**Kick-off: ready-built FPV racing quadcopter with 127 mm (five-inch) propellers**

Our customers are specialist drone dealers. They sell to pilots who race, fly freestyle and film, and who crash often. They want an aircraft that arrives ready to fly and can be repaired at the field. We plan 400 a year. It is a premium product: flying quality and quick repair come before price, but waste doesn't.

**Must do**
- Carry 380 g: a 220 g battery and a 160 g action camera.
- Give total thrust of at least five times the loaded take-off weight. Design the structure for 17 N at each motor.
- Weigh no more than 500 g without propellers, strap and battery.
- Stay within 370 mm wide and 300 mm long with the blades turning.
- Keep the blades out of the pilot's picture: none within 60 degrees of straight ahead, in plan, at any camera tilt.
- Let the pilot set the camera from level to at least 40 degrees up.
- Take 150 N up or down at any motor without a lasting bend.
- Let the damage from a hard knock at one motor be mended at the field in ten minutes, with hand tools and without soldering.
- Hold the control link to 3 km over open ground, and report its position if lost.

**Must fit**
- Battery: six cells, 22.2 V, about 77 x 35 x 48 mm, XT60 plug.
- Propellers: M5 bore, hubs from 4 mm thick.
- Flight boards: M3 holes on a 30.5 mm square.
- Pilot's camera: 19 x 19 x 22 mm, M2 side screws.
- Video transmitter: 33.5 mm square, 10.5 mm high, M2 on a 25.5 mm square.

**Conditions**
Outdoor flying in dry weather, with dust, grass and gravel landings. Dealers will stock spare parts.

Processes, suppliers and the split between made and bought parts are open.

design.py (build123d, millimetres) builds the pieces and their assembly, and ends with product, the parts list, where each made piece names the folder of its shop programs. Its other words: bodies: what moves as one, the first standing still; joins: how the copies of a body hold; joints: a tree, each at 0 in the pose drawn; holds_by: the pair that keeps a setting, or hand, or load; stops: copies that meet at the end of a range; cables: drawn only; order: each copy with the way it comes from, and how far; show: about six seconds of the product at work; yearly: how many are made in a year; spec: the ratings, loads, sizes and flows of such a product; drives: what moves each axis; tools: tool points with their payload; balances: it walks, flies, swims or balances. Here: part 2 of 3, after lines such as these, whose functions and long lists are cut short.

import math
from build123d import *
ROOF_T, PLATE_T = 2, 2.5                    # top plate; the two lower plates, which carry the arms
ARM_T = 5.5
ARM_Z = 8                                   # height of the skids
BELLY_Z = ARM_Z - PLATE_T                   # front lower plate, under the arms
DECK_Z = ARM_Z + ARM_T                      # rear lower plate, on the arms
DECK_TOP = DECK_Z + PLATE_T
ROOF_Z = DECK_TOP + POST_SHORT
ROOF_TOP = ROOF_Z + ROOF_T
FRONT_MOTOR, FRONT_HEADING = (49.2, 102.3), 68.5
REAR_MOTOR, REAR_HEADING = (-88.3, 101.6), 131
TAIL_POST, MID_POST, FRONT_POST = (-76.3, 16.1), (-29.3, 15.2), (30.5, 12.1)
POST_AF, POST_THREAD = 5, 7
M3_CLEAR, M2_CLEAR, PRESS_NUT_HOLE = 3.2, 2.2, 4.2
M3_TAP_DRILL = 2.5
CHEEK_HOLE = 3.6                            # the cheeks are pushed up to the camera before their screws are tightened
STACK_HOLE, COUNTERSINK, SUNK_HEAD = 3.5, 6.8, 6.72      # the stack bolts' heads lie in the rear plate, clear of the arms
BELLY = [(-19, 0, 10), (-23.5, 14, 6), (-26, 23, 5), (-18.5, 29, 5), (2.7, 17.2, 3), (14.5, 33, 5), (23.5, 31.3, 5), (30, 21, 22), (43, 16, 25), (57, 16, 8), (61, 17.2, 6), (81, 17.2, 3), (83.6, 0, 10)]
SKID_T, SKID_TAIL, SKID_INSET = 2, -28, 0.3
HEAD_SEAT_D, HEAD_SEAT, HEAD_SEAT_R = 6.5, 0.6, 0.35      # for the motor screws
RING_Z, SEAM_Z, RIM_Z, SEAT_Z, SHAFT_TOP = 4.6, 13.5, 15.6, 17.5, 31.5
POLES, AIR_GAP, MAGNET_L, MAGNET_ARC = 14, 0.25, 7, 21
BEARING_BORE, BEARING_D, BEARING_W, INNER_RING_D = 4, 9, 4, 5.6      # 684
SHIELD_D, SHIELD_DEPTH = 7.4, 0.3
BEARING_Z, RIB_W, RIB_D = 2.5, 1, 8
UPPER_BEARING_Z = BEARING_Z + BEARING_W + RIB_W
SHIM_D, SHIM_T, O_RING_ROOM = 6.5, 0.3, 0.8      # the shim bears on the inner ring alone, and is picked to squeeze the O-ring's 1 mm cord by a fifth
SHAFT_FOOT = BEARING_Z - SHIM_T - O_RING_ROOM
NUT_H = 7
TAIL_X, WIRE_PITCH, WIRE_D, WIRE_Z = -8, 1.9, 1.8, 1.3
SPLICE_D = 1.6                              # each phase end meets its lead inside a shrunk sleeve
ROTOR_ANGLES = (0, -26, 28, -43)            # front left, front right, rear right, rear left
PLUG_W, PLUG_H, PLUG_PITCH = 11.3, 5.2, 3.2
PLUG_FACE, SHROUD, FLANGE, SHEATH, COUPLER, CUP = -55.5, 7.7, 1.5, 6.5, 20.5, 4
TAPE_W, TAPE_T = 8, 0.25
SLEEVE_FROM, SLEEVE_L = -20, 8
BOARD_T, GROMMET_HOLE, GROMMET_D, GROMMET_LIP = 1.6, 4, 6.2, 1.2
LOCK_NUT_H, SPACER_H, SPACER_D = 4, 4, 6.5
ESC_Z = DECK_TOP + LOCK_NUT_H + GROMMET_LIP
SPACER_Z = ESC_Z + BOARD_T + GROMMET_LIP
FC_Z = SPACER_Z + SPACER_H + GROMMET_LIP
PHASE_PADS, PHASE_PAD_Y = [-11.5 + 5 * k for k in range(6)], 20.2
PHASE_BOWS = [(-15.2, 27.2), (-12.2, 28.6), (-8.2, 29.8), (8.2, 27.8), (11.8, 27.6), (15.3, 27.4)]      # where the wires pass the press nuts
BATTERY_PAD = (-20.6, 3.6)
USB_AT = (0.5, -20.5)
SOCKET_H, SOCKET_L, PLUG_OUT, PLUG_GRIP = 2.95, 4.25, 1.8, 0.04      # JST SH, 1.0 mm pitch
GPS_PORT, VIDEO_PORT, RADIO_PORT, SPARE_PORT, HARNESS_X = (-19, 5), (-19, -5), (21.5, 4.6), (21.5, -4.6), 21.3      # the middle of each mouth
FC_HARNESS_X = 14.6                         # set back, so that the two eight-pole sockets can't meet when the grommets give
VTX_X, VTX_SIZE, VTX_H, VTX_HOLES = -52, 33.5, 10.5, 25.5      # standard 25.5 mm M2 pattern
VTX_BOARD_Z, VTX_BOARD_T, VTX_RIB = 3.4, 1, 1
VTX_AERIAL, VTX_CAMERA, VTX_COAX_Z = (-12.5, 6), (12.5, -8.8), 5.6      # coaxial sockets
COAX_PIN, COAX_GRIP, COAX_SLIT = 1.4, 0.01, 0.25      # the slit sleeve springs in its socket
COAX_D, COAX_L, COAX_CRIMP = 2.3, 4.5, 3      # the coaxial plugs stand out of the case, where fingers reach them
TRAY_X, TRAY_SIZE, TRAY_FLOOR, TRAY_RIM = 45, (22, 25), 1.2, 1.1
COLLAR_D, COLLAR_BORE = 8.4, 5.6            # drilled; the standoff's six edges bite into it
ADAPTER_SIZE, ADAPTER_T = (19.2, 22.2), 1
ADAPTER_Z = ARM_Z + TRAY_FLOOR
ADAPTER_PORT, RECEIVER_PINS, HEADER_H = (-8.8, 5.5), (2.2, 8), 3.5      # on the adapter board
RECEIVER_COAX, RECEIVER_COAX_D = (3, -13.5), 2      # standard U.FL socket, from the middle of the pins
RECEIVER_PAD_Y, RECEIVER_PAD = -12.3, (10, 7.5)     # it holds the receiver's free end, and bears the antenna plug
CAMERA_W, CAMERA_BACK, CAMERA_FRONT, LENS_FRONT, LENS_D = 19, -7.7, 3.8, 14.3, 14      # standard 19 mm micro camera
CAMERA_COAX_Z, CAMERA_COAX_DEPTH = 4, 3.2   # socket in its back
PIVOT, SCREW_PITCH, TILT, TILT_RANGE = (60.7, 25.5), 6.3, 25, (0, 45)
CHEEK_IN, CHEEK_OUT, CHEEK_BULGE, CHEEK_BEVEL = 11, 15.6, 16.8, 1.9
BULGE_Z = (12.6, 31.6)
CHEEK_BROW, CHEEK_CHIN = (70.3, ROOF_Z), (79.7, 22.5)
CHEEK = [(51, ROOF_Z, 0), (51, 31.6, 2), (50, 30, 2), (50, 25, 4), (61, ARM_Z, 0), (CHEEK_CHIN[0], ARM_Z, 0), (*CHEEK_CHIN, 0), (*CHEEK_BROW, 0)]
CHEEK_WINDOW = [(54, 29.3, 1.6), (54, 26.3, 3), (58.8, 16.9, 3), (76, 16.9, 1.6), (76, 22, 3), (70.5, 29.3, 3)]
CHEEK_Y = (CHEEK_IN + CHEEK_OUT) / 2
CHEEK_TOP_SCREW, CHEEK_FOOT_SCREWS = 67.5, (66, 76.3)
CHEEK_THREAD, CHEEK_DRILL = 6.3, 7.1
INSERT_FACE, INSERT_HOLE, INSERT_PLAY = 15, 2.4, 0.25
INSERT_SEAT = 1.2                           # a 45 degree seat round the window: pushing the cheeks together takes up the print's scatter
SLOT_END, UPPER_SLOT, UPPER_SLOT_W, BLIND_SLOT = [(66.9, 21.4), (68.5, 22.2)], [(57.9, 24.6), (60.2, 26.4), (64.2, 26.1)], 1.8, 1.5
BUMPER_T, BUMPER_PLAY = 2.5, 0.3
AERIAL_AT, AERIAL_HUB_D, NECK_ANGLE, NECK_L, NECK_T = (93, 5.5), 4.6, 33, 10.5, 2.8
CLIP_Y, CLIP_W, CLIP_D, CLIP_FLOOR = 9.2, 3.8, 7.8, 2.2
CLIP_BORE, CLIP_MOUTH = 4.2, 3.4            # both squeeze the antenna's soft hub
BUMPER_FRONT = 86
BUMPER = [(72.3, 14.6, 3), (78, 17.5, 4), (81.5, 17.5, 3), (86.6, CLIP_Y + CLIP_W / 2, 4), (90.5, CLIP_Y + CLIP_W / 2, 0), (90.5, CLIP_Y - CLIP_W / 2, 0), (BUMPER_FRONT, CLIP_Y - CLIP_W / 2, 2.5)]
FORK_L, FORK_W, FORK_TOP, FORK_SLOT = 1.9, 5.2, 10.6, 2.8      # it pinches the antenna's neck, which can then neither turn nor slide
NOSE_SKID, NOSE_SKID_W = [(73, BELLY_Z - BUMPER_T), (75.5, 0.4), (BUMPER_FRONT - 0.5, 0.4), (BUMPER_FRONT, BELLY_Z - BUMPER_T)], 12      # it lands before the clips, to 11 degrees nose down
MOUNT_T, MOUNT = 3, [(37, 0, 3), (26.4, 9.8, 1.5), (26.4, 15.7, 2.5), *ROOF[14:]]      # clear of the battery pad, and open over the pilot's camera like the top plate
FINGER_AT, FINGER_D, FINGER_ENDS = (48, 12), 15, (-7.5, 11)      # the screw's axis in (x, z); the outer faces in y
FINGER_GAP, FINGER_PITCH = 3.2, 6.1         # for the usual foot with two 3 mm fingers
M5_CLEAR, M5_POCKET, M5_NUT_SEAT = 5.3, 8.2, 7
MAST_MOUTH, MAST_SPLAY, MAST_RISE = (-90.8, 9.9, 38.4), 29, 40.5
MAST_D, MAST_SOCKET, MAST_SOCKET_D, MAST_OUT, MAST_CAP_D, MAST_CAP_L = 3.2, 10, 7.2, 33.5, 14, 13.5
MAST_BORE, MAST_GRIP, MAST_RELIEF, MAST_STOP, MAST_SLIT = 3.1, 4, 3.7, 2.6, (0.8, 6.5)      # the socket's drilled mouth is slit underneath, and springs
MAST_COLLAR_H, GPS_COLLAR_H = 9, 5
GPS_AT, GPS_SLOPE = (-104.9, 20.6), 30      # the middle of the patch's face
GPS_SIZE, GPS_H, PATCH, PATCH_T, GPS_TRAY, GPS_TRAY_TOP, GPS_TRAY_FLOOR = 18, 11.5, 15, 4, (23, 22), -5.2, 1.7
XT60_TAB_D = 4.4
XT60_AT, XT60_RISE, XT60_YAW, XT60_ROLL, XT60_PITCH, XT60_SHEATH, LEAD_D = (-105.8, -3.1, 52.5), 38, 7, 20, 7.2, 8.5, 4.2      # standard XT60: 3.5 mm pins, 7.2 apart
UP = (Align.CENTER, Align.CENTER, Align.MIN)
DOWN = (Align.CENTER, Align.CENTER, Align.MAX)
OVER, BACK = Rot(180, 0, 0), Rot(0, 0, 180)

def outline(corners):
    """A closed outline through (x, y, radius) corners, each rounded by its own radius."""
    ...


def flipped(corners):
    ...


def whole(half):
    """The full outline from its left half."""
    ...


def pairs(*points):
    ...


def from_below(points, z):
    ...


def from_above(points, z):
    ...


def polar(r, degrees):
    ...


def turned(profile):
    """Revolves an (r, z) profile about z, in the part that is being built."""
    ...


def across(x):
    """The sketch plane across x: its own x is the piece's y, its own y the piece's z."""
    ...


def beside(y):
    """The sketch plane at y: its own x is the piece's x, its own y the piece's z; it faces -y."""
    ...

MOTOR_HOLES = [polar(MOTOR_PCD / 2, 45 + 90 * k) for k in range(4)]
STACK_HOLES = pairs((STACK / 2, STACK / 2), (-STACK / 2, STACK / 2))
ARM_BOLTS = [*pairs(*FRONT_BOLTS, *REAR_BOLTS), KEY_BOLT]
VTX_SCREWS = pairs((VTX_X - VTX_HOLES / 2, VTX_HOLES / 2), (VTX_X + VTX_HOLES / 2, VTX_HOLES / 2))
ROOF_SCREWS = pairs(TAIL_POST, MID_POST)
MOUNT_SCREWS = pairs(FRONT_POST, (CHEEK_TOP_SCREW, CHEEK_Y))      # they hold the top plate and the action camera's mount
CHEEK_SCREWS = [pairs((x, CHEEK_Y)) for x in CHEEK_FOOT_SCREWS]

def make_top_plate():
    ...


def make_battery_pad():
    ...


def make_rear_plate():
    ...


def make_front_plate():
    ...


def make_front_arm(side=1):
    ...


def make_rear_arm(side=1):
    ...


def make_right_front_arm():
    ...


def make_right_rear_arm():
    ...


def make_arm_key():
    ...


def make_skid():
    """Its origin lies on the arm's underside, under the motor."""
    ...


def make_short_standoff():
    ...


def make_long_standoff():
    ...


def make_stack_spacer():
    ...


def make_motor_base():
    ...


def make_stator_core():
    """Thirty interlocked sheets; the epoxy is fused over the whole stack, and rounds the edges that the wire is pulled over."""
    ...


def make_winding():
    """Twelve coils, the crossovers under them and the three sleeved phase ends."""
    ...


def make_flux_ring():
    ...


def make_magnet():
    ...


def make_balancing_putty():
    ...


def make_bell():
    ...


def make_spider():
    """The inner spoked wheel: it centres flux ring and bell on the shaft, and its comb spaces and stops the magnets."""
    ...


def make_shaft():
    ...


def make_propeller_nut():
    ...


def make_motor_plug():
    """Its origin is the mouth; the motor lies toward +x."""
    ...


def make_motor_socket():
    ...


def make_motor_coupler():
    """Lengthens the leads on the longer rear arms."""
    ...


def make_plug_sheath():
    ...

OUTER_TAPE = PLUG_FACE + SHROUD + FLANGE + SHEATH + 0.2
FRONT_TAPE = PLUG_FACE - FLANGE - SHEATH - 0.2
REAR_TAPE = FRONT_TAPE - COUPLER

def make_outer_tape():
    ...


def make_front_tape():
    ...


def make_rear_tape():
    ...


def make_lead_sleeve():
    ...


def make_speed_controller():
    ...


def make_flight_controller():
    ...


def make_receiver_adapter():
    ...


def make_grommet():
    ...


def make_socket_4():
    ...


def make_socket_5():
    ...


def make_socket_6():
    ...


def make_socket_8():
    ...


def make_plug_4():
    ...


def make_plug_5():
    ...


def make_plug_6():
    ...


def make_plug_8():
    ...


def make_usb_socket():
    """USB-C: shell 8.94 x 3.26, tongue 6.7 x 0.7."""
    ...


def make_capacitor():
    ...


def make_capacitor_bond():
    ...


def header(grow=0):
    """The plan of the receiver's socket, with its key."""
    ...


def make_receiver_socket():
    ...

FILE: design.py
def make_receiver():
    """Its origin lies under its board, at the top of the middle of its row of pins."""
    pocket = header(0.1)
    with BuildPart() as receiver:
        with BuildSketch():                 # keyed shroud
            Rectangle(9.4, 3.4)
            add(pocket, mode=Mode.SUBTRACT)
        extrude(amount=0.6 - HEADER_H)
        with Locations((0, -7.3, 0)):
            Box(11, 18, 1, align=UP)
        with Locations((0, -6, 1)):
            Box(7, 8, 1.2, align=UP)
        with Locations((*RECEIVER_COAX, 1)):
            Cylinder(RECEIVER_COAX_D / 2, 1.2, align=UP)
        with GridLocations(2, 1, 4, 1):
            Box(0.5, 0.5, 2.8, align=DOWN)
    return receiver.part


def make_receiver_pad():
    with BuildPart() as pad:
        Box(*RECEIVER_PAD, HEADER_H, align=DOWN)
    return pad.part


def make_receiver_plug():
    """Its origin lies on the top of its socket; the lead leaves toward -y."""
    with BuildPart() as plug:
        with Locations((0, 0, 0.5)):
            Cylinder(RECEIVER_COAX_D / 2 + 0.35, 1.4, align=DOWN)
            Box(1.4, COAX_CRIMP, 1.4, align=(Align.CENTER, Align.MAX, Align.MAX))
        Cylinder((RECEIVER_COAX_D - COAX_GRIP) / 2, 1, align=DOWN, mode=Mode.SUBTRACT)
    return plug.part


def coaxial_plug(angled):
    """Its origin lies on its socket's face, which looks along +x; the lead leaves straight on, or upward."""
    with BuildPart() as plug:
        with BuildSketch(across(0)):
            Circle((COAX_PIN + COAX_GRIP) / 2)
            Rectangle(COAX_D, COAX_SLIT, mode=Mode.SUBTRACT)
        extrude(amount=-1.5)
        with BuildSketch(across(0)):
            Circle(COAX_D / 2)
        extrude(amount=COAX_L)
        with Locations((COAX_L, 0, 0)):
            if angled:
                Box(COAX_D + 0.1, COAX_D + 0.1, COAX_D + 0.1)
                Cylinder(COAX_D / 2 - 0.1, COAX_CRIMP, align=UP)
            else:
                Cylinder(0.8, COAX_CRIMP, rotation=(0, 90, 0))
    return plug.part


def coaxial_socket(x, y, z, inward):
    with BuildSketch(across(x)) as bore:
        with Locations((y, z)):
            Circle(COAX_PIN / 2)
    extrude(bore.sketch, amount=inward * 1.6, mode=Mode.SUBTRACT)


def vtx_block(z, height):
    with BuildSketch(Plane.XY.offset(z)) as plan:
        RectangleRounded(VTX_SIZE, VTX_SIZE, 2.5)
    return extrude(plan.sketch, amount=height)


def make_transmitter_case():
    top = VTX_H - VTX_RIB
    with BuildSketch() as fan:              # a quarter of the slanted cooling ribs
        with Locations((9.5, 5.6)), GridLocations(1, 2.4, 1, 11):
            Rectangle(20, 0.9, rotation=-42)
        with Locations((9.6, 7.3)):
            Rectangle(10, 13.6, mode=Mode.INTERSECT)
        with Locations((VTX_HOLES / 2, VTX_HOLES / 2)):
            Circle(3.2, mode=Mode.SUBTRACT)
    with BuildPart() as case:
        vtx_block(0, top)
        chamfer(case.edges().group_by(Axis.Z)[-1], 1.2)
        with BuildSketch(Plane.XY.offset(top)):
            add(fan.faces().filter_by(lambda rib: rib.area > 1))
            mirror(about=Plane.XZ)
            mirror(about=Plane.YZ)
            with GridLocations(1, 1.9, 1, 15):
                Rectangle(8, 0.9)
        extrude(amount=VTX_RIB)
        with Locations((0, 0, top)), GridLocations(VTX_HOLES, VTX_HOLES, 2, 2):
            Cylinder(1.7, 0.8, align=UP)
        with BuildSketch(Plane.XY.offset(top + 0.8)):
            with GridLocations(VTX_HOLES, VTX_HOLES, 2, 2):
                RegularPolygon(0.65, 6, major_radius=False)
        extrude(amount=-0.6, mode=Mode.SUBTRACT)
        with Locations((0, 0, VTX_BOARD_Z)):
            Box(27.5, VTX_SIZE, VTX_BOARD_T, align=UP, mode=Mode.SUBTRACT)
        with Locations((-4, -VTX_SIZE / 2, VTX_BOARD_Z)):
            Box(14, 6, 3, align=UP, mode=Mode.SUBTRACT)
        with Locations((0, -VTX_SIZE / 2, 0)):
            Box(7, 2 * (SOCKET_L + PLUG_OUT + 1), VTX_BOARD_Z, align=UP, mode=Mode.SUBTRACT)
        with Locations((0, 0, VTX_BOARD_Z)), GridLocations(VTX_SIZE, 1, 2, 1):      # ways to the coaxial sockets
            Box(12, 20.6, 3.6, align=UP, mode=Mode.SUBTRACT)
        with GridLocations(VTX_HOLES, VTX_HOLES, 2, 2):
            Cylinder(1, VTX_BOARD_Z, align=UP, mode=Mode.SUBTRACT)
    return case.part


def make_transmitter_board():
    with BuildPart() as board:
        with Locations((0, 0, VTX_BOARD_Z)):
            Box(27.5, VTX_SIZE - 0.4, VTX_BOARD_T, align=UP)
        with Locations(*[(x, 1.2 - VTX_SIZE / 2, VTX_BOARD_Z + VTX_BOARD_T) for x in (-9.5, -6)]):
            Box(1.6, 1.6, 1.2, align=UP)
        with Locations(*[(x, y, VTX_BOARD_Z + VTX_BOARD_T) for x, y in (*pairs(VTX_AERIAL), VTX_CAMERA)]):
            Box(2, 2.4, 2.2, align=UP)
        for x, y in (*pairs(VTX_AERIAL), VTX_CAMERA):
            coaxial_socket(x + math.copysign(1, x), y, VTX_COAX_Z, -math.copysign(1, x))
    return board.part


def post_collars(points, z, height):
    """Collars that grip hexagon standoffs."""
    with Locations(*from_above(points, z)):
        Cylinder(COLLAR_D / 2, height, align=UP)
        Hole(COLLAR_BORE / 2)


def make_receiver_tray():
    with BuildPart() as tray:
        with BuildSketch(Plane.XY.offset(ARM_Z)):
            with Locations((TRAY_X, 0)):
                RectangleRounded(*TRAY_SIZE, 2.7)
        extrude(amount=TRAY_FLOOR + ADAPTER_T)
        with BuildSketch(Plane.XY.offset(ADAPTER_Z)):
            with Locations((TRAY_X, 0)):
                RectangleRounded(TRAY_SIZE[0] - 2 * TRAY_RIM, TRAY_SIZE[1] - 2 * TRAY_RIM, 1.5)
        extrude(amount=ADAPTER_T, mode=Mode.SUBTRACT)
        with Locations(*[(x + 2.6, math.copysign(10, y), ARM_Z) for x, y in pairs(FRONT_POST)]):
            Box(4, 5, TRAY_FLOOR + ADAPTER_T, align=UP)
        post_collars(pairs(FRONT_POST), ARM_Z, ARM_T)
    return tray.part


# ================================================================ camera and nose
def make_camera():
    """Its origin lies midway between its side screws; it looks along +x."""
    with BuildPart() as camera:
        with BuildSketch(across(CAMERA_BACK)):
            RectangleRounded(CAMERA_W, CAMERA_W, 2.5)
        extrude(amount=CAMERA_FRONT - CAMERA_BACK)
        chamfer(camera.edges().group_by(Axis.X)[0] + camera.edges().group_by(Axis.X)[-1], 1)
        with BuildSketch():
            lens = LENS_D / 2
            Polygon((CAMERA_FRONT, 0), (CAMERA_FRONT, lens), (5.2, lens), (5.2, 6), (10.5, 6), (12, lens), (LENS_FRONT - 0.4, lens), (LENS_FRONT, lens - 0.4), (LENS_FRONT, 4.2), (LENS_FRONT - 1.2, 4.2), (LENS_FRONT - 1.2, 0), align=None)
        revolve(axis=Axis.X)
        with BuildSketch(across(5.6)):      # knurled lock ring of the lens
            Circle(lens)
            with PolarLocations(lens, 30):
                Rectangle(0.6, 0.6, mode=Mode.SUBTRACT)
        extrude(amount=1.8)
        for side in (1, -1):
            with BuildSketch(beside(side * CAMERA_W / 2)):
                with GridLocations(1, SCREW_PITCH, 1, 2):
                    Circle(1)
            extrude(amount=side * 3.5, mode=Mode.SUBTRACT)
        with BuildSketch(across(CAMERA_BACK)):
            with Locations((0, CAMERA_COAX_Z)):
                Circle(COAX_D / 2 + 0.3)
        extrude(amount=CAMERA_COAX_DEPTH, mode=Mode.SUBTRACT)
        coaxial_socket(CAMERA_BACK + CAMERA_COAX_DEPTH, 0, CAMERA_COAX_Z, 1)
    return camera.part


def make_camera_lens():
    with BuildPart() as lens:
        with BuildSketch():
            with BuildLine():
                Polyline((LENS_FRONT - 0.2, 0), (LENS_FRONT - 1.2, 0), (LENS_FRONT - 1.2, 4.2), (LENS_FRONT - 0.9, 4.2))
                TangentArc((LENS_FRONT - 0.2, 0), (LENS_FRONT - 0.9, 4.2), tangent=(0, 1))
            make_face()
        revolve(axis=Axis.X)
    return lens.part


def brow():
    """The cheek's sloping front edge: a point on it, its direction, and the way into the metal, in (x, z)."""
    along = (Vector(CHEEK_CHIN) - Vector(CHEEK_BROW)).normalized()
    return Vector(CHEEK_BROW), along, Vector(along.Y, -along.X)


def cheek(side):
    rise = CHEEK_BULGE - CHEEK_OUT
    start, along, inward = brow()
    with BuildPart() as part:
        with BuildSketch(across(45)):
            Polygon((CHEEK_IN, ARM_Z), (CHEEK_OUT, ARM_Z), (CHEEK_OUT, BULGE_Z[0]), (CHEEK_BULGE, BULGE_Z[0] + rise), (CHEEK_BULGE, BULGE_Z[1] - rise), (CHEEK_OUT, BULGE_Z[1]), (CHEEK_OUT, ROOF_Z), (CHEEK_IN, ROOF_Z), align=None)
        extrude(amount=40)
        with BuildSketch(beside(CHEEK_BULGE)):
            add(outline(CHEEK))
            add(outline(CHEEK_WINDOW), mode=Mode.SUBTRACT)
        extrude(amount=CHEEK_BULGE - CHEEK_IN, mode=Mode.INTERSECT)
        chamfer([e for wire in part.faces().sort_by(Axis.Y)[0].inner_wires() for e in wire.edges()], INSERT_SEAT)
        bevel = [(start - along * 3 + inward * a, y) for a, y in ((-1, CHEEK_BULGE - CHEEK_BEVEL - 1), (CHEEK_BEVEL + 1, CHEEK_BULGE + 1), (-1, CHEEK_BULGE + 1))]
        extrude(Face(Wire.make_polygon([(p.X, y, p.Y) for p, y in bevel])), amount=25, dir=(along.X, 0, along.Y), mode=Mode.SUBTRACT)
        with Locations((CHEEK_TOP_SCREW, CHEEK_Y, ROOF_Z)):
            Cylinder(1.5, 8, align=DOWN, mode=Mode.SUBTRACT)
        with Locations(*[(x, CHEEK_Y, ARM_Z) for x in CHEEK_FOOT_SCREWS]):
            Cylinder(1.5, CHEEK_THREAD, align=UP, mode=Mode.SUBTRACT)
            Cylinder(M3_TAP_DRILL / 2, CHEEK_DRILL, align=UP, mode=Mode.SUBTRACT)
        if side < 0:
            mirror(about=Plane.XZ, mode=Mode.REPLACE)
    return part.part


def make_left_cheek():
    return cheek(1)


def make_right_cheek():
    return cheek(-1)


def lock_screw(tilt):
    """Where the camera's lower screw stands at that tilt, in (x, z)."""
    return PIVOT[0] + SCREW_PITCH * math.sin(math.radians(tilt)), PIVOT[1] - SCREW_PITCH * math.cos(math.radians(tilt))


def camera_insert(side):
    play = math.degrees((INSERT_HOLE - 2) / 2 / SCREW_PITCH)
    with BuildSketch() as slots:
        with Locations(PIVOT):
            Circle(INSERT_HOLE / 2)
        SlotArc(Edge.make_three_point_arc(*[lock_screw(t) for t in (TILT_RANGE[0] + play, TILT, TILT_RANGE[1] - play)]), INSERT_HOLE)
    with BuildSketch() as blind:            # they don't run through, so that the pivot stays put and the lower screw meets its stop
        SlotArc(Edge.make_three_point_arc(lock_screw(TILT_RANGE[1] - 2 * play), *SLOT_END), INSERT_HOLE - 0.2)
        SlotArc(Edge.make_three_point_arc(*UPPER_SLOT), UPPER_SLOT_W)
    with BuildPart() as insert:
        with BuildSketch(beside(CHEEK_IN + INSERT_SEAT + INSERT_PLAY)):
            add(outline(CHEEK_WINDOW))
            offset(amount=INSERT_SEAT)
        extrude(amount=CHEEK_IN + INSERT_SEAT + INSERT_PLAY - CAMERA_W / 2)
        chamfer(insert.faces().sort_by(Axis.Y)[-1].edges(), INSERT_SEAT + INSERT_PLAY)
        extrude(insert.faces().sort_by(Axis.Y)[-1], amount=INSERT_FACE - CHEEK_IN - INSERT_SEAT - INSERT_PLAY)
        for shape, depth in ((slots, INSERT_FACE), (blind, BLIND_SLOT)):
            with BuildSketch(beside(INSERT_FACE)):
                add(shape.sketch)
            extrude(amount=depth, mode=Mode.SUBTRACT)
        if side < 0:
            mirror(about=Plane.XZ, mode=Mode.REPLACE)
    return insert.part


def make_left_insert():
    return camera_insert(1)


def make_right_insert():
    return camera_insert(-1)


NECK = Plane.XY.rotated((0, NECK_ANGLE, 0))      # the plane of the antenna's neck, from the middle of its hub


def make_nose_bumper():
    x, z = AERIAL_AT
    with BuildPart() as bumper:
        with BuildSketch(Plane.XY.offset(BELLY_Z - BUMPER_T)):
            add(whole(BUMPER))
        extrude(amount=BUMPER_T + PLATE_T - 0.5)
        with BuildSketch(Plane.XY.offset(BELLY_Z)):
            add(whole(BELLY))
            offset(amount=BUMPER_PLAY)
            with Locations((70, 0)):
                Rectangle(22.5, 40)
        extrude(amount=PLATE_T, mode=Mode.SUBTRACT)
        with BuildSketch(beside(0)):
            Polygon(*NOSE_SKID, align=None)
        extrude(amount=NOSE_SKID_W / 2, both=True)
        for y in (CLIP_Y, -CLIP_Y):
            with BuildSketch(beside(y + CLIP_W / 2)):
                with Locations((x, z)):
                    RegularPolygon(CLIP_D / 2, 8, major_radius=False, rotation=22.5)
                    Circle(CLIP_BORE / 2, mode=Mode.SUBTRACT)
                    Rectangle(CLIP_D, CLIP_MOUTH, rotation=-NECK_ANGLE, align=(Align.MIN, Align.CENTER), mode=Mode.SUBTRACT)
                with Locations((x, 0)):
                    Rectangle(CLIP_D, 2 * CLIP_FLOOR, mode=Mode.SUBTRACT)
            extrude(amount=CLIP_W)
        with Locations((BUMPER_FRONT, 0, BELLY_Z)):
            Box(FORK_L, FORK_W, FORK_TOP - BELLY_Z, align=(Align.MAX, Align.CENTER, Align.MIN))
        with Locations(Pos(x, 0, z) * NECK.offset(-NECK_T / 2).location):
            Box(2 * NECK_L, FORK_SLOT, 2 * NECK_T, align=(Align.MAX, Align.CENTER, Align.MIN), mode=Mode.SUBTRACT)
        with Locations(*CHEEK_SCREWS[1]):
            Hole(M3_CLEAR / 2 + BUMPER_PLAY)
    return bumper.part


def make_action_camera_mount():
    """Its three fingers take the two of the camera's foot; the lock nut lies in the left one."""
    x, z = FINGER_AT
    right, left = FINGER_ENDS
    with BuildPart() as mount:
        with BuildSketch():
            add(whole(MOUNT))
        extrude(amount=MOUNT_T)
        with BuildSketch(beside(left)):
            with Locations((x, z)):
                Circle(FINGER_D / 2)
                Rectangle(FINGER_D, z, align=(Align.CENTER, Align.MAX))
        extrude(amount=left - right)
        with Locations(*[(x, side * FINGER_PITCH / 2, MOUNT_T) for side in (1, -1)]):
            Box(FINGER_D + 1, FINGER_GAP, z + FINGER_D, align=UP, mode=Mode.SUBTRACT)
        with BuildSketch(beside(left)):
            with Locations((x, z)):
                RegularPolygon(M5_POCKET / 2, 6, major_radius=False)
        extrude(amount=left - M5_NUT_SEAT, mode=Mode.SUBTRACT)
        with BuildSketch(beside(left)):
            with Locations((x, z)):
                Circle(M5_CLEAR / 2)
        extrude(amount=left - right, mode=Mode.SUBTRACT)
        with Locations(*MOUNT_SCREWS):
            Hole(CHEEK_HOLE / 2)
    return mount.part


def make_receiver_antenna():
    """A dipole for 868 MHz. Its origin is the middle of its hub; its neck points to -x."""
    hub = AERIAL_HUB_D / 2
    with BuildPart() as aerial:
        with BuildSketch(NECK):
            add(whole([(-NECK_L, 1.5, 0.9), (-2.9, 1.8, 4.5), (-1.4, 7, 0.9), (1, 7, 0.9), (1, 3, 0), (3.6, 2.6, 0.9)]))
        extrude(amount=NECK_T / 2, both=True)
        fillet([e for face in aerial.faces().filter_by(NECK) for e in face.edges()], 0.6)
        with BuildSketch():
            Polygon((0, -19), (1.5, -19), (hub + 0.2, -12), (hub + 0.2, -11.3), (hub, -11.3), (hub, 11.3), (hub + 0.2, 11.3), (hub + 0.2, 12), (1.5, 19), (0, 19), align=None)
        revolve(axis=Axis.Y)
        for side in (1, -1):
            wire = Plane(origin=(0, side * 18, 0), z_dir=(-0.065, side, 0))
            with Locations(wire):
                Cylinder(0.75, 47, align=UP)
            with Locations(wire.offset(45)):
                Cylinder(1.5, 13.5, align=UP)
            fillet(aerial.edges().sort_by(Axis.Y)[-1 if side > 0 else 0], 1.3)
    return aerial.part


# ================================================================ tail
def mast(side):
    """The plane of an antenna socket's mouth; z runs up the antenna."""
    flat, rise = polar(1, MAST_RISE)
    back, out = polar(flat, MAST_SPLAY)
    return Plane(origin=(MAST_MOUTH[0], side * MAST_MOUTH[1], MAST_MOUTH[2]), x_dir=(out, side * back, 0), z_dir=(-back, side * out, rise))


def make_video_antenna():
    with BuildPart() as antenna:
        stem, cap, foot = MAST_D / 2, MAST_CAP_D / 2, MAST_OUT - MAST_CAP_L
        with BuildSketch(Plane.XZ):
            add(outline([(0, -MAST_SOCKET, 0), (stem, -MAST_SOCKET, 0), (stem, foot - 2.6, 0), (2.8, foot - 2.2, 0.3), (2.8, foot - 1.3, 0.2), (2.2, foot - 1.1, 0), (2.2, foot, 0), (cap, foot, 1.5), (cap, MAST_OUT, 2.2), (0, MAST_OUT, 0)]))
        revolve(axis=Axis.Z)
    return antenna.part


def make_antenna_mount():
    low = ROOF_Z - MAST_COLLAR_H
    with BuildPart() as mount:
        for side in (1, -1):
            with Locations(mast(side)):
                Cylinder(MAST_SOCKET_D / 2, MAST_SOCKET + 1, align=DOWN)
            wing = [((TAIL_POST[0] - 0.8, side * (TAIL_POST[1] + 0.3), ROOF_Z - MAST_COLLAR_H / 2), 5.6, MAST_COLLAR_H - 0.4), ((-82.5, side * 12.2, 32), 4.2, 6.6), ((-86.5, side * 7.6, 33.6), 5, 5.4)]
            for at, width, height in wing:
                with BuildSketch(Plane(origin=at, x_dir=(-1, side, 0), z_dir=(-side, -1, 0))):
                    RectangleRounded(width, height, 1.2)
            loft()
        with BuildSketch(beside(6)):
            with Locations((-86.3, 31.6)):
                RectangleRounded(4.4, 3.4, 1.2, rotation=-MAST_RISE)
        extrude(amount=12)
        post_collars(pairs(TAIL_POST), low, MAST_COLLAR_H)
        for side in (1, -1):
            with Locations(mast(side)):
                Cylinder(MAST_BORE / 2, MAST_GRIP, align=DOWN, mode=Mode.SUBTRACT)
                Cylinder(MAST_STOP / 2, MAST_SOCKET + 3, align=DOWN, mode=Mode.SUBTRACT)
            with Locations(mast(side).offset(-MAST_GRIP)):
                Cylinder(MAST_RELIEF / 2, MAST_SOCKET - MAST_GRIP, align=DOWN, mode=Mode.SUBTRACT)
            with Locations(mast(side).location * Pos(0, side * MAST_SOCKET_D / 4)):
                Box(MAST_SLIT[0], MAST_SOCKET_D / 2 + 1, MAST_SLIT[1], align=DOWN, mode=Mode.SUBTRACT)
    return mount.part


GPS_PLANE = Plane(origin=(GPS_AT[0], 0, GPS_AT[1]), x_dir=(polar(1, GPS_SLOPE)[0], 0, polar(1, GPS_SLOPE)[1]), z_dir=(-polar(1, GPS_SLOPE)[1], 0, polar(1, GPS_SLOPE)[0]))


def make_gps_mount():
    length, width = GPS_TRAY
    leg = [(-91.5, width / 2, 0), (-85, width / 2, 6), (TAIL_POST[0] - 3, TAIL_POST[1] + 2.6, 0), (TAIL_POST[0] + 1, TAIL_POST[1] - 3.5, 0), (-83, 4.8, 4), (-91.5, 4.8, 0)]
    with BuildPart() as mount:
        with BuildSketch(GPS_PLANE.offset(GPS_TRAY_TOP)):
            Rectangle(length, width)
        extrude(amount=-GPS_H - GPS_TRAY_FLOOR - GPS_TRAY_TOP)
        with BuildSketch(Plane.XY.offset(DECK_TOP)):
            add([outline(leg), outline(flipped(leg))])
        extrude(amount=GPS_COLLAR_H - 0.4)
        post_collars(pairs(TAIL_POST), DECK_TOP, GPS_COLLAR_H)
        with BuildSketch(GPS_PLANE):
            Rectangle(GPS_SIZE + 0.6, GPS_SIZE + 0.6)
            with Locations((length / 2, 0)):      # way for the plug
                Rectangle(8, 9)
        extrude(amount=-GPS_H, mode=Mode.SUBTRACT)
        with BuildSketch(GPS_PLANE):
            Rectangle(GPS_SIZE - 2, width)
        extrude(amount=GPS_TRAY_TOP - 1.8, mode=Mode.SUBTRACT)
    return mount.part


def make_gps_patch():
    with BuildPart() as patch:
        with BuildSketch():
            RectangleRounded(PATCH, PATCH, 1.5)
        extrude(amount=-PATCH_T)
    return patch.part


def make_gps_electrode():
    with BuildPart() as electrode:
        with BuildSketch():
            RectangleRounded(PATCH - 3, PATCH - 3, 0.8)
        extrude(amount=0.15)
        with Locations((1, 0, 0)):
            Cone(1.1, 0.6, 0.6, align=UP)
    return electrode.part


def make_gps_boards():
    with BuildPart() as boards:
        for z, size, height in ((-PATCH_T, PATCH + 1.5, 0.8), (-PATCH_T - 0.8, PATCH - 2, 1.6), (-PATCH_T - 2.4, GPS_SIZE, 1)):
            with Locations((0, 0, z)):
                Box(size, size, height, align=DOWN)
        with Locations((-2.5, 0, -PATCH_T - 3.4)):      # screening can
            Box(12.5, PATCH, GPS_H - PATCH_T - 3.4, align=DOWN)
        with Locations((0, 0, -PATCH_T - 2.4)), GridLocations(2, GPS_SIZE - 1.6, 7, 2):
            Box(1, 1, 0.5, align=UP)
    return boards.part


def xt60_section(x, length, grow=0, mode=Mode.ADD):
    half, high = 7.75 + grow, 4.05 + grow
    with BuildSketch(across(x)) as section:
        add(whole([(-half, high, 0.5), (half - 2.6, high, 0.8), (half, high - 2.6, 0.8)]))
    return extrude(section.sketch, amount=length, mode=mode)


def xt60_tabs(mode=Mode.ADD):
    """The flange's two round tabs, which lie in notches of the sheath."""
    with BuildSketch(Plane.XY.offset(3.85), Plane.XY.offset(-4.45)) as tabs:
        with Locations((XT60_SHEATH + 1, 0)):
            Circle(XT60_TAB_D / 2)
            Rectangle(XT60_TAB_D, XT60_TAB_D, align=(Align.MAX, Align.CENTER), mode=Mode.INTERSECT)
    extrude(tabs.sketch, amount=0.6, mode=mode)


def make_xt60_housing():
    with BuildPart() as housing:
        xt60_section(XT60_SHEATH, 16)
        xt60_section(XT60_SHEATH, 1.2, 0.4)
        xt60_tabs()
        xt60_section(XT60_SHEATH + 7.5, 9, -0.8, Mode.SUBTRACT)
        with Locations((XT60_SHEATH + 3.8, -0.8, 4.05), (XT60_SHEATH + 3.8, -0.8, -4.05)):
            Box(3, 10.5, 0.6, mode=Mode.SUBTRACT)
        with BuildSketch(across(XT60_SHEATH)):
            with GridLocations(XT60_PITCH, 1, 2, 1):
                Circle(1.75)
        extrude(amount=8, mode=Mode.SUBTRACT)
    return housing.part


def make_xt60_pin():
    with BuildPart() as pin:
        with BuildSketch():
            add(outline([(XT60_SHEATH - 4, 0, 0), (XT60_SHEATH - 4, 2.2, 0), (XT60_SHEATH, 2.2, 0), (XT60_SHEATH, 1.75, 0), (XT60_SHEATH + 15, 1.75, 1), (XT60_SHEATH + 15, 0, 0)]))
        revolve(axis=Axis.X)
    return pin.part

def make_xt60_sheath():
    with BuildPart() as sheath:
        for x, width, height in ((0, 14.2, 7), (XT60_SHEATH, 16.2, 8.6)):
            with BuildSketch(across(x)):
                RectangleRounded(width, height, 2)
        loft()
        with BuildSketch(across(0)):
            with GridLocations(XT60_PITCH, 1, 2, 1):
                Circle(2.45)
        extrude(amount=XT60_SHEATH, mode=Mode.SUBTRACT)
        with Locations(*[(x, 0, side * (3.5 + 0.8 * x / XT60_SHEATH)) for x in (2, 4, 6) for side in (1, -1)]):
            Box(0.7, 8, 0.6, mode=Mode.SUBTRACT)
        xt60_tabs(Mode.SUBTRACT)
    return sheath.part


# ================================================================ standard parts
def hexagon_socket(z, af, depth):
    with BuildSketch(Plane.XY.offset(z)) as socket:
        RegularPolygon(af / 2, 6, major_radius=False)
    return extrude(socket.sketch, amount=-depth, mode=Mode.SUBTRACT)


def button_screw(d, length):
    head, height, key = {3: (5.7, 1.65, 2), 2.5: (4.7, 1.4, 1.5)}[d]
    with BuildPart() as screw:
        with BuildSketch(Plane.XZ):
            with BuildLine():
                Polyline((key * 0.65, height), (0, height), (0, -length), (d * 0.38, -length), (d / 2, d * 0.12 - length), (d / 2, 0), (head / 2, 0), (head / 2, 0.25))
                RadiusArc((head / 2, 0.25), (key * 0.65, height), -head * 0.5)
            make_face()
        revolve(axis=Axis.Z)
        hexagon_socket(height, key, height * 0.65)
    return screw.part


def make_stack_bolt():
    with BuildPart() as screw:
        turned([(0, -22), (1.2, -22), (1.5, -21.7), (1.5, 1.5 - SUNK_HEAD / 2), (SUNK_HEAD / 2, 0), (0, 0)])
        hexagon_socket(0, 2, 1.1)
    return screw.part


def cap_screw_m2(length):
    with BuildPart() as screw:
        turned([(0, -length), (0.76, -length), (1, 0.24 - length), (1, 0), (1.9, 0), (1.9, 1.8), (1.75, 2), (0, 2)])
        hexagon_socket(2, 1.5, 1.1)
    return screw.part


def nut_m3(locking):
    with BuildPart() as nut:
        with BuildSketch():
            RegularPolygon(2.75, 6, major_radius=False)
        extrude(amount=2.4)
        if locking:
            with Locations((0, 0, 2.4)):
                Cone(2.6, 2.2, LOCK_NUT_H - 2.4, align=UP)
        Hole(1.5)
    return nut.part


def make_action_camera_screw():
    with BuildPart() as screw:
        turned([(0, -20), (2, -20), (2.5, -19.5), (2.5, 0), (4.25, 0), (4.25, 4.6), (3.85, 5), (0, 5)])
        hexagon_socket(5, 4, 2.5)
    return screw.part


def make_action_camera_nut():
    with BuildPart() as nut:
        with BuildSketch():
            RegularPolygon(4, 6, major_radius=False)
        extrude(amount=3.6)
        with Locations((0, 0, 3.6)):
            Cone(3.8, 3.2, 1.4, align=UP)
        Hole(2.5)
    return nut.part


def make_press_nut():
    with BuildPart() as nut:
        turned([(1.5, -0.9), (2.1, -0.9), (2.1, 0), (3.15, 0), (3.15, 1.5), (1.5, 1.5)])
    return nut.part


def ring(bore, d, height):
    with BuildPart() as part:
        Cylinder(d / 2, height, align=UP)
        Hole(bore / 2)
    return part.part


def make_bearing_outer_ring():
    """With its two shields, which lie below the rings' faces."""
    inner, shield = INNER_RING_D / 2 + 0.05, SHIELD_D / 2
    with BuildPart() as part:
        turned([(inner, SHIELD_DEPTH), (shield, SHIELD_DEPTH), (shield, 0), (BEARING_D / 2, 0), (BEARING_D / 2, BEARING_W), (shield, BEARING_W), (shield, BEARING_W - SHIELD_DEPTH), (inner, BEARING_W - SHIELD_DEPTH)])
    return part.part


def make_o_ring():
    with BuildPart() as part:
        Torus(2.5, 0.5)
    return part.part


# ================================================================ places
SIDES = ("front left", "front right", "rear right", "rear left")
MOTORS = [(*FRONT_MOTOR, FRONT_HEADING), (FRONT_MOTOR[0], -FRONT_MOTOR[1], -FRONT_HEADING), (REAR_MOTOR[0], -REAR_MOTOR[1], -REAR_HEADING), (*REAR_MOTOR, REAR_HEADING)]
STATORS = [Location((x, y, DECK_Z), heading) for x, y, heading in MOTORS]
ROTORS = [Location((x, y, DECK_Z), angle) for (x, y, _), angle in zip(MOTORS, ROTOR_ANGLES)]
ARMS = [at * Pos(0, 0, -ARM_T) for at in STATORS]
PLUGS = [at * Pos(PLUG_FACE, 0, PLUG_H / 2) for at in STATORS]
SOCKETS = [at * Pos(-COUPLER * (k > 1), 0, 0) for k, at in enumerate(PLUGS)]
CAMERA = Pos(PIVOT[0], 0, PIVOT[1]) * Rot(0, -TILT, 0) * Pos(0, 0, -SCREW_PITCH / 2)
CAMERA_SCREWS = [CAMERA * Pos(0, side * INSERT_FACE, z) * Rot(-90 * side, 0, 0) for side in (1, -1) for z in (SCREW_PITCH / 2, -SCREW_PITCH / 2)]
ACTION_CAMERA = Pos(FINGER_AT[0], 0, ROOF_TOP + FINGER_AT[1])
VTX = Pos(VTX_X, 0, DECK_TOP)
ADAPTER = Pos(TRAY_X, 0, ADAPTER_Z)
RECEIVER = ADAPTER * Pos(*RECEIVER_PINS, ADAPTER_T + HEADER_H)
RECEIVER_PLUG = RECEIVER * Pos(*RECEIVER_COAX, 2.2)
ANTENNA_PLUGS = [VTX * Pos(x - 1, y, VTX_COAX_Z) * BACK for x, y in pairs(VTX_AERIAL)]
CAMERA_PLUGS = [CAMERA * Pos(CAMERA_BACK + CAMERA_COAX_DEPTH, 0, CAMERA_COAX_Z) * BACK, VTX * Pos(VTX_CAMERA[0] + 1, VTX_CAMERA[1], VTX_COAX_Z)]
GPS = GPS_PLANE.location
XT60 = Pos(XT60_AT) * Rot(0, 0, 180 - XT60_YAW) * Rot(0, -XT60_RISE, 0) * Rot(XT60_ROLL, 0, 0)
FC_TOP, ESC_TOP = FC_Z + BOARD_T, ESC_Z + BOARD_T
PORTS_4 = [Pos(*RADIO_PORT, FC_TOP), ADAPTER * Pos(*ADAPTER_PORT, ADAPTER_T) * BACK, VTX * Pos(0, PLUG_OUT - 0.3 - VTX_SIZE / 2, VTX_BOARD_Z) * Rot(0, 0, -90) * OVER, Pos(*SPARE_PORT, FC_TOP)]
PORT_5 = Pos(*VIDEO_PORT, FC_TOP) * BACK      # the only 12 V outlet has a pole count of its own
PORTS_6 = [Pos(*GPS_PORT, FC_TOP) * BACK, GPS * Pos(GPS_SIZE / 2, 0, -PATCH_T - 3.4) * OVER]
PORTS_8 = [Pos(HARNESS_X, 0, ESC_TOP), Pos(FC_HARNESS_X, 0, FC_Z) * OVER]


if __name__ == "__main__":
    skid, short_post, long_post, spacer = make_skid(), make_short_standoff(), make_long_standoff(), make_stack_spacer()
    base, core, winding, flux_ring, magnet, putty = make_motor_base(), make_stator_core(), make_winding(), make_flux_ring(), make_magnet(), make_balancing_putty()
    bell, spider, shaft, propeller_nut, o_ring = make_bell(), make_spider(), make_shaft(), make_propeller_nut(), make_o_ring()
    outer_ring, inner_ring, washer, shim = make_bearing_outer_ring(), ring(BEARING_BORE, INNER_RING_D, BEARING_W), ring(2.7, 6, 0.5), ring(BEARING_BORE + 0.1, SHIM_D, SHIM_T)
    motor_plug, motor_socket, coupler, sheath, sleeve = make_motor_plug(), make_motor_socket(), make_motor_coupler(), make_plug_sheath(), make_lead_sleeve()
    outer_tape, front_tape, rear_tape = make_outer_tape(), make_front_tape(), make_rear_tape()
    socket_4, socket_6, socket_8, plug_4, plug_6, plug_8 = make_socket_4(), make_socket_6(), make_socket_8(), make_plug_4(), make_plug_6(), make_plug_8()
    grommet, press_nut, lock_nut, stack_nut, video_antenna, xt60_pin = make_grommet(), make_press_nut(), nut_m3(True), nut_m3(False), make_video_antenna(), make_xt60_pin()
    m3x8, m3x10, m3x12 = (button_screw(3, length) for length in (8, 10, 12))
    stack_bolt, keeper, m2x5, m2x8 = make_stack_bolt(), button_screw(2.5, 5), cap_screw_m2(5), cap_screw_m2(8)
    antenna_plug, camera_plug = coaxial_plug(angled=False), coaxial_plug(angled=True)
    bearings = [at * Pos(0, 0, z) for at in STATORS for z in (BEARING_Z, UPPER_BEARING_Z)]
    assembly = Compound(children=[
        Pos(0, 0, BELLY_Z) * make_front_plate(),  # Front plate-1
        Pos(0, 0, DECK_Z) * make_rear_plate(),  # Rear plate-1
        Pos(0, 0, ROOF_Z) * make_top_plate(),  # Top plate-1
        Pos(0, 0, ROOF_TOP) * make_battery_pad(),  # Battery pad-1
        Pos(0, 0, ROOF_TOP) * make_action_camera_mount(),  # Action camera mount-1
        ACTION_CAMERA * Pos(0, M5_NUT_SEAT, 0) * Rot(-90, 0, 0) * make_action_camera_nut(),  # Action camera nut-1
        ACTION_CAMERA * Pos(0, FINGER_ENDS[0], 0) * Rot(90, 0, 0) * make_action_camera_screw(),  # Action camera screw-1
        Pos(0, 0, ARM_Z) * make_arm_key(),  # Arm key-1
        ARMS[0] * make_front_arm(),  # Front arm-1
        ARMS[1] * make_right_front_arm(),  # Right front arm-1
        ARMS[2] * make_right_rear_arm(),  # Right rear arm-1
        ARMS[3] * make_rear_arm(),  # Rear arm-1
        *[at * press_nut for at in from_above(ARM_BOLTS, DECK_TOP)],  # Press nut
        *[at * m3x12 for at in from_below(ARM_BOLTS, BELLY_Z)],  # Arm bolt
        *[at * short_post for at in from_above(pairs(TAIL_POST, MID_POST), DECK_TOP)],  # Short standoff
        *[at * long_post for at in from_above(pairs(FRONT_POST), ARM_Z)],  # Long standoff
        *[at * m3x8 for at in from_above(ROOF_SCREWS, ROOF_TOP)],  # Frame screw
        *[at * m3x8 for at in from_below(pairs(TAIL_POST, MID_POST), DECK_Z) + from_below(pairs(FRONT_POST), BELLY_Z)],  # Frame screw
        *[at * m3x10 for at in from_above(MOUNT_SCREWS, ROOF_TOP + MOUNT_T)],  # Mount screw
        *[at * m3x8 for at in from_below(CHEEK_SCREWS[0], BELLY_Z)],  # Cheek screw
        *[at * m3x10 for at in from_below(CHEEK_SCREWS[1], BELLY_Z - BUMPER_T)],  # Nose screw
        *[at * skid for at in ARMS],  # Skid
        *[at * hole * m3x10 for at in STATORS for hole in from_below(MOTOR_HOLES, HEAD_SEAT - ARM_T - SKID_T)],  # Motor screw
        *[at * base for at in STATORS],  # Motor base
        *[at * core for at in STATORS],  # Stator core
        *[at * winding for at in STATORS],  # Winding
        *[at * outer_ring for at in bearings],  # Bearing outer ring
        *[at * inner_ring for at in bearings],  # Bearing inner ring
        *[at * shaft for at in ROTORS],  # Shaft
        *[at * spider for at in ROTORS],  # Spider
        *[at * bell for at in ROTORS],  # Bell
        *[at * flux_ring for at in ROTORS],  # Flux ring
        *[at * Rot(0, 0, 360 / POLES * k) * magnet for at in ROTORS for k in range(POLES)],  # Magnet
        *[at * putty for at in ROTORS],  # Balancing putty
        *[at * Pos(0, 0, BEARING_Z - SHIM_T) * shim for at in ROTORS],  # Shaft shim
        *[at * Pos(0, 0, SHAFT_FOOT + O_RING_ROOM / 2) * o_ring for at in ROTORS],  # Shaft O-ring
        *[at * Pos(0, 0, SHAFT_FOOT - 0.5) * washer for at in ROTORS],  # Shaft washer
        *[at * Pos(0, 0, SHAFT_FOOT - 0.5) * OVER * keeper for at in ROTORS],  # Shaft screw
        *[at * Pos(0, 0, SHAFT_TOP - NUT_H) * propeller_nut for at in ROTORS],  # Propeller nut
        *[at * sleeve for at in STATORS],  # Lead sleeve
        *[at * motor_plug for at in PLUGS],  # Motor plug
        *[at * motor_socket for at in SOCKETS],  # Motor socket
        *[at * coupler for at in SOCKETS[2:]],  # Motor coupler
        *[at * Pos(SHROUD + FLANGE, 0, 0) * sheath for at in PLUGS],  # Plug sheath
        *[at * Pos(-FLANGE, 0, 0) * BACK * sheath for at in SOCKETS],  # Plug sheath
        *[at * outer_tape for at in STATORS],  # Outer tape
        *[at * front_tape for at in STATORS[:2]],  # Front tape
        *[at * rear_tape for at in STATORS[2:]],  # Rear tape
        *[at * stack_bolt for at in from_below(STACK_HOLES, DECK_Z + (COUNTERSINK - SUNK_HEAD) / 2)],  # Stack bolt
        *[at * lock_nut for at in from_above(STACK_HOLES, DECK_TOP)],  # Stack lock nut
        *[at * grommet for z in (ESC_Z, FC_Z) for at in from_above(STACK_HOLES, z)],  # Grommet
        *[at * spacer for at in from_above(STACK_HOLES, SPACER_Z)],  # Stack spacer
        *[at * stack_nut for at in from_above(STACK_HOLES, FC_TOP + GROMMET_LIP)],  # Stack nut
        Pos(0, 0, ESC_Z) * make_speed_controller(),  # Speed controller-1
        Pos(0, 0, FC_Z) * make_flight_controller(),  # Flight controller-1
        make_capacitor(),  # Capacitor-1
        make_capacitor_bond(),  # Capacitor bond-1
        Pos(*USB_AT, FC_TOP) * Rot(0, 0, -90) * make_usb_socket(),  # USB socket-1
        *[at * socket_4 for at in PORTS_4],  # Four-pole socket
        PORT_5 * make_socket_5(),  # Five-pole socket-1
        *[at * socket_6 for at in PORTS_6],  # Six-pole socket
        *[at * socket_8 for at in PORTS_8],  # Eight-pole socket
        *[at * plug_4 for at in PORTS_4[:3]],  # Four-pole plug
        PORT_5 * make_plug_5(),  # Five-pole plug-1
        *[at * plug_6 for at in PORTS_6],  # Six-pole plug
        *[at * plug_8 for at in PORTS_8],  # Eight-pole plug
        VTX * make_transmitter_case(),  # Video transmitter-1
        VTX * make_transmitter_board(),  # Transmitter board-1
        *[at * m2x5 for at in from_below(VTX_SCREWS, DECK_Z)],  # Transmitter screw
        *[at * antenna_plug for at in ANTENNA_PLUGS],  # Antenna plug
        *[at * camera_plug for at in CAMERA_PLUGS],  # Camera plug
        make_receiver_tray(),  # Receiver tray-1
        ADAPTER * make_receiver_adapter(),  # Receiver adapter-1
        RECEIVER * Pos(0, 0, -HEADER_H) * make_receiver_socket(),  # Receiver socket-1
        RECEIVER * make_receiver(),  # Receiver-1
        RECEIVER * Pos(0, RECEIVER_PAD_Y, 0) * make_receiver_pad(),  # Receiver pad-1
        RECEIVER_PLUG * make_receiver_plug(),  # Receiver plug-1
        make_left_cheek(),  # Left cheek-1
        make_right_cheek(),  # Right cheek-1
        make_left_insert(),  # Left insert-1
        make_right_insert(),  # Right insert-1
        CAMERA * make_camera(),  # Camera-1
        CAMERA * make_camera_lens(),  # Camera lens-1
        *[at * m2x8 for at in CAMERA_SCREWS],  # Camera screw
        make_nose_bumper(),  # Nose bumper-1
        Pos(AERIAL_AT[0], 0, AERIAL_AT[1]) * make_receiver_antenna(),  # Receiver antenna-1
        make_antenna_mount(),  # Antenna mount-1
        *[mast(side).location * video_antenna for side in (1, -1)],  # Video antenna
        make_gps_mount(),  # GPS mount-1
        GPS * make_gps_boards(),  # GPS receiver-1
        GPS * make_gps_patch(),  # GPS patch-1
        GPS * make_gps_electrode(),  # GPS electrode-1
        XT60 * make_xt60_housing(),  # Battery plug-1
        XT60 * make_xt60_sheath(),  # Battery plug sheath-1
        *[XT60 * Pos(0, side * XT60_PITCH / 2, 0) * xt60_pin for side in (1, -1)],  # Battery plug pin
    ])


# ================================================================ wiring
def lead(d, colour, points, start=None, end=None, first="frame"):
    """A cable through points; between its ends it runs on smoothly from each point to the next."""
    points = [Vector(p) for p in points]
    ways = [(b - a).normalized() for a, b in zip(points, points[1:])]
    ways = [Vector(start) if start else ways[0], *[a + b for a, b in zip(ways, ways[1:])], Vector(end) if end else ways[-1]]
    return {"d": d, "finish": f"{colour} rubber", "through": [[first if k == 0 else "frame", [round(v, 2) for v in p], [round(v, 3) for v in w.normalized()]] for k, (p, w) in enumerate(zip(points, ways))]}


def point(at, x, y, z):
    return (at * Pos(x, y, z)).position


def way(at, x=1, y=0, z=0):
    return tuple(point(at, x, y, z) - at.position)


def phase_leads():
    """For each motor three wires from the speed controller's pads to the socket on the arm, and three from the plug to the winding."""
    leads = []
    for (x, y, _), motor, plug, socket, tape_end in zip(MOTORS, STATORS, PLUGS, SOCKETS, (FRONT_TAPE, FRONT_TAPE, REAR_TAPE, REAR_TAPE)):
        side = math.copysign(1, y)
        for k, n in zip((1, 0, -1), range(3, 6) if x > 0 else range(3)):
            v = k * side
            pad, bow = (PHASE_PADS[n], side * PHASE_PAD_Y, ESC_TOP + WIRE_D / 2), (PHASE_BOWS[n][0], side * PHASE_BOWS[n][1], ESC_Z - 0.5)
            leads.append(lead(WIRE_D, "black", [pad, bow, point(motor, tape_end - TAPE_W, v * 2.6, PLUG_H / 2 + 0.3), point(socket, -FLANGE - SHEATH, v * PLUG_PITCH, 0), point(socket, -FLANGE - CUP, v * PLUG_PITCH, 0)], (0, side, 0.22), way(motor)))
            leads.append(lead(WIRE_D, "black", [point(plug, SHROUD + FLANGE + CUP, v * PLUG_PITCH, 0), point(plug, SHROUD + FLANGE + SHEATH, v * PLUG_PITCH, 0), point(motor, OUTER_TAPE + TAPE_W, v * 2.2, 1.8),
                                                point(motor, SLEEVE_FROM - 1, v * WIRE_PITCH, WIRE_Z), point(motor, TAIL_X - SPLICE_D / 2, v * WIRE_PITCH, WIRE_Z)], way(motor), way(motor)))
    return leads


def harness(colours, start, end, via, order=1):
    """Fine wires from plug to plug. via: (point, the way across the bundle); order -1 if the second plug's poles count the other way."""
    leads = []
    for k, colour in enumerate(colours):
        y = k - (len(colours) - 1) / 2
        middle = [Vector(p) + Vector(spread).normalized() * (0.85 * y) for p, spread in via]
        leads.append(lead(0.8, colour, [point(start, PLUG_OUT, y, 1.6), *middle, point(end, PLUG_OUT, order * y, 1.6)], way(start), way(end, -1)))
    return leads


def twisted(colours, start, end, via, lay=9):
    """Four fine wires from the first four poles of a five-pole plug to a four-pole one, twisted round a line through via, one turn in each lay."""
    line = Edge.make_spline([Vector(p) for p in via])
    count = round(4 * line.length / lay)
    stations = line.locations([k / count for k in range(count + 1)], frame_method=FrameMethod.CORRECTED)
    return [lead(0.8, colour, [point(start, PLUG_OUT, k - 2, 1.6), *[point(at, *polar(0.6, 90 * (k + n) - 45), 0) for n, at in enumerate(stations)], point(end, PLUG_OUT, 1.5 - k, 1.6)], way(start), way(end, -1))
            for k, colour in enumerate(colours)]


def battery_lead(side, colour, via):
    pad = (BATTERY_PAD[0], side * BATTERY_PAD[1], ESC_TOP + LEAD_D / 2)
    return lead(LEAD_D, colour, [pad, *via, point(XT60, 0, -side * XT60_PITCH / 2, 0), point(XT60, XT60_SHEATH - 4, -side * XT60_PITCH / 2, 0)], (-1, 0, 0.25), way(XT60))


def mast_lead(side, plug):
    foot = mast(side).location
    return lead(1.1, "black", [point(foot, 0, 0, -MAST_SOCKET), point(foot, 0, 0, -MAST_SOCKET - 3.5), (-77.5, side * 4.3, 24.6), point(plug, COAX_L + COAX_CRIMP / 2, 0, 0)], way(foot, 0, 0, -1), way(plug, -1))


def camera_lead(via):
    """It lies over the flight controller, under the top plate's spine; a camera is changed by pulling the plug in its back."""
    start, end = (point(plug, COAX_L, 0, COAX_CRIMP) for plug in CAMERA_PLUGS)
    return lead(1.8, "black", [start, *via, end], way(CAMERA, 0, 0, 1), (0, 0, -1), "camera")


NECK_TIP = point(Pos(AERIAL_AT[0], 0, AERIAL_AT[1]) * NECK.location, -NECK_L, 0, 0)
RED, WHITE, YELLOW, GREEN, BLUE = "#d8302c", "#eeeeee", "#e8c820", "#3a9a4a", "#5a82c8"
RIGHT, LEFT, FORWARD = (0, -1, 0), (0, 1, 0), (1, 0, 0)


def copies(name, count, start=0):
    return [f"{name}-{start + k + 1}" for k in range(count)]


def put(names, way=None, travel=30, **more):
    return {"put": [names] if isinstance(names, str) else names, **({"from": list(way), "travel": travel} if way else {}), **more}


ABOVE, BELOW = (0, 0, 1), (0, 0, -1)


def rotor_copies(k):
    return [f"{name}-{k + 1}" for name in ("Shaft", "Spider", "Bell", "Flux ring", "Balancing putty", "Shaft shim", "Shaft O-ring", "Shaft washer", "Shaft screw", "Propeller nut")] + copies("Magnet", POLES, k * POLES) + copies("Bearing inner ring", 2, 2 * k)


def motor_joins(k):
    n = k + 1
    return [[f"Stator core-{n}", f"Motor base-{n}", "glue"], [f"Winding-{n}", f"Stator core-{n}", "tie"],      # wound round the teeth, and varnished
            *[[outer, f"Motor base-{n}", how] for outer in copies("Bearing outer ring", 2, 2 * k) for how in ("press", "glue")],      # the glue is retaining compound
            [f"Shaft-{n}", f"Spider-{n}", "press"], [f"Shaft-{n}", f"Bell-{n}", "press"], [f"Bell-{n}", f"Spider-{n}", "glue"],
            [f"Flux ring-{n}", f"Spider-{n}", "press"], [f"Flux ring-{n}", f"Spider-{n}", "glue"], [f"Flux ring-{n}", f"Bell-{n}", "glue"], [f"Balancing putty-{n}", f"Spider-{n}", "glue"],
            *[[magnet, f"Flux ring-{n}", "glue"] for magnet in copies("Magnet", POLES, k * POLES)]]


def motor_steps(k):
    n = k + 1
    return [{"group": f"stator {n}", "steps": [put(f"Stator core-{n}"), put(f"Winding-{n}", in_place="wound")]},
            {"group": f"rotor {n}", "steps": [put(f"Shaft-{n}"), put(f"Spider-{n}", ABOVE), put(f"Bell-{n}", ABOVE), put(f"Flux ring-{n}", BELOW), put(copies("Magnet", POLES, k * POLES), BELOW),
                                              put(f"Balancing putty-{n}", in_place="poured")]},      # the cured rotor is balanced
            {"group": f"motor {n}", "steps": [put(f"Motor base-{n}"), put(f"@stator {n}", ABOVE),
                                              put([f"Bearing outer ring-{2 * k + 1}", f"Bearing inner ring-{2 * k + 1}"], BELOW), put([f"Bearing outer ring-{2 * n}", f"Bearing inner ring-{2 * n}"], ABOVE),
                                              put(f"@rotor {n}", ABOVE), put(f"Shaft shim-{n}", BELOW), put(f"Shaft O-ring-{n}", BELOW), put(f"Shaft washer-{n}", BELOW), put(f"Shaft screw-{n}", BELOW)]},
            put(f"@motor {n}", ABOVE), put(f"Skid-{n}", BELOW), put(copies("Motor screw", 4, 4 * k), BELOW)]


ARM_NAMES = ["Front arm-1", "Right front arm-1", "Right rear arm-1", "Rear arm-1"]


def arm_steps(k):
    """An arm slides in between the plates until it meets the key, and takes its two bolts."""
    return [put(ARM_NAMES[k], way(ARMS[k]), 45), put(copies("Arm bolt", 2, (0, 4, 6, 2)[k]), BELOW)]


def lead_joins(k):
    n, on = k + 1, ARM_NAMES[k]
    return [[f"Outer tape-{n}", on, "glue"], [(copies("Front tape", 2) + copies("Rear tape", 2))[k], on, "glue"]]


def locked_screws():
    """Each screw that has neither lock nut nor patch, with what it screws into."""
    short, long, cheeks = copies("Short standoff", 4), copies("Long standoff", 2), ["Left cheek-1", "Right cheek-1"]
    into = {"Frame screw": [*short, *short, *long], "Mount screw": [long[0], cheeks[0], long[1], cheeks[1]], "Cheek screw": cheeks, "Nose screw": cheeks, "Arm bolt": copies("Press nut", len(ARM_BOLTS)), "Stack bolt": copies("Stack nut", 4), "Shaft screw": copies("Shaft", 4),
            "Motor screw": [base for base in copies("Motor base", 4) for _ in MOTOR_HOLES], "Transmitter screw": ["Video transmitter-1"] * 4}
    return [pair for name, threads in into.items() for pair in zip(copies(name, len(threads)), threads)]


def lead_steps(k):
    n = k + 1
    return [put(f"Lead sleeve-{n}", way(STATORS[k], -1), 10),      # sleeve and plug come on the motor's wires, the socket on the speed controller's
            put([f"Motor plug-{n}", f"Motor socket-{n}", f"Plug sheath-{n}", f"Plug sheath-{n + 4}", *[f"Motor coupler-{k - 1}"] * (k > 1)], ABOVE, 15),
            put([f"Outer tape-{n}", (copies("Front tape", 2) + copies("Rear tape", 2))[k]], in_place="wound")]


def made(name, material, finish, **more):
    return {name: {"folder": name.lower().replace(" ", "_"), "material": material, "finish": finish, **more}}


def unit(name, bought, material, finish, grams, **more):
    return {name: {"bought": bought, "material": material, "finish": finish, "grams": grams, **more}}


def thread(d, pitch, start, end, male=False):
    return {"male": male, "d": d, "pitch": pitch, "from": list(start), "to": list(end)}


def standoff_unit(name, length, grams):
    return unit(name, f"aluminium hexagon standoff M3 x {length}, female-female, {POST_AF} across flats", ALLOY, BLACK_ALLOY, grams,
                threads=[thread(3, 0.5, (0, 0, 0), (0, 0, POST_THREAD)), thread(3, 0.5, (0, 0, length), (0, 0, length - POST_THREAD))])


PRINTED = "PA12"
ALLOY, BLACK_ALLOY, GREY_ALLOY = "aluminium 7075-T6", "#26272a anodised", "#3b3b3c anodised"
MR30 = "three-pole motor connector MR30 with sheaths, 40 A peak"
TRANSMITTER = "digital video transmitter 5.8 GHz, 6 to 25.2 V, 9 W, 33.5 x 33.5 x 10.5"
CAMERA_UNIT = "digital FPV camera 19 x 19 x 22, lens 2.1 mm F2"
GPS_UNIT = "GPS receiver with compass and patch antenna, 18 x 18, 5 V"
XT60_UNIT = "battery plug XT60 with sheath, 60 A"

product = {
    "name": "Five-inch deadcat FPV quadcopter",
    "yearly": 400,
    "pieces": {
        **made("Front plate", ALLOY, GREY_ALLOY), **made("Rear plate", ALLOY, GREY_ALLOY), **made("Top plate", ALLOY, "#5c5c5d anodised"),
        **made("Arm key", ALLOY, GREY_ALLOY),
        **{key: entry for name in ("Front arm", "Right front arm", "Rear arm", "Right rear arm") for key, entry in made(name, ALLOY, GREY_ALLOY).items()},
        **made("Battery pad", "rubber", "#2e3032 rubber"),
        **made("Skid", "PA6", "black plastic"),
        **made("Left cheek", ALLOY, "#34373a anodised"), **made("Right cheek", ALLOY, "#34373a anodised"),
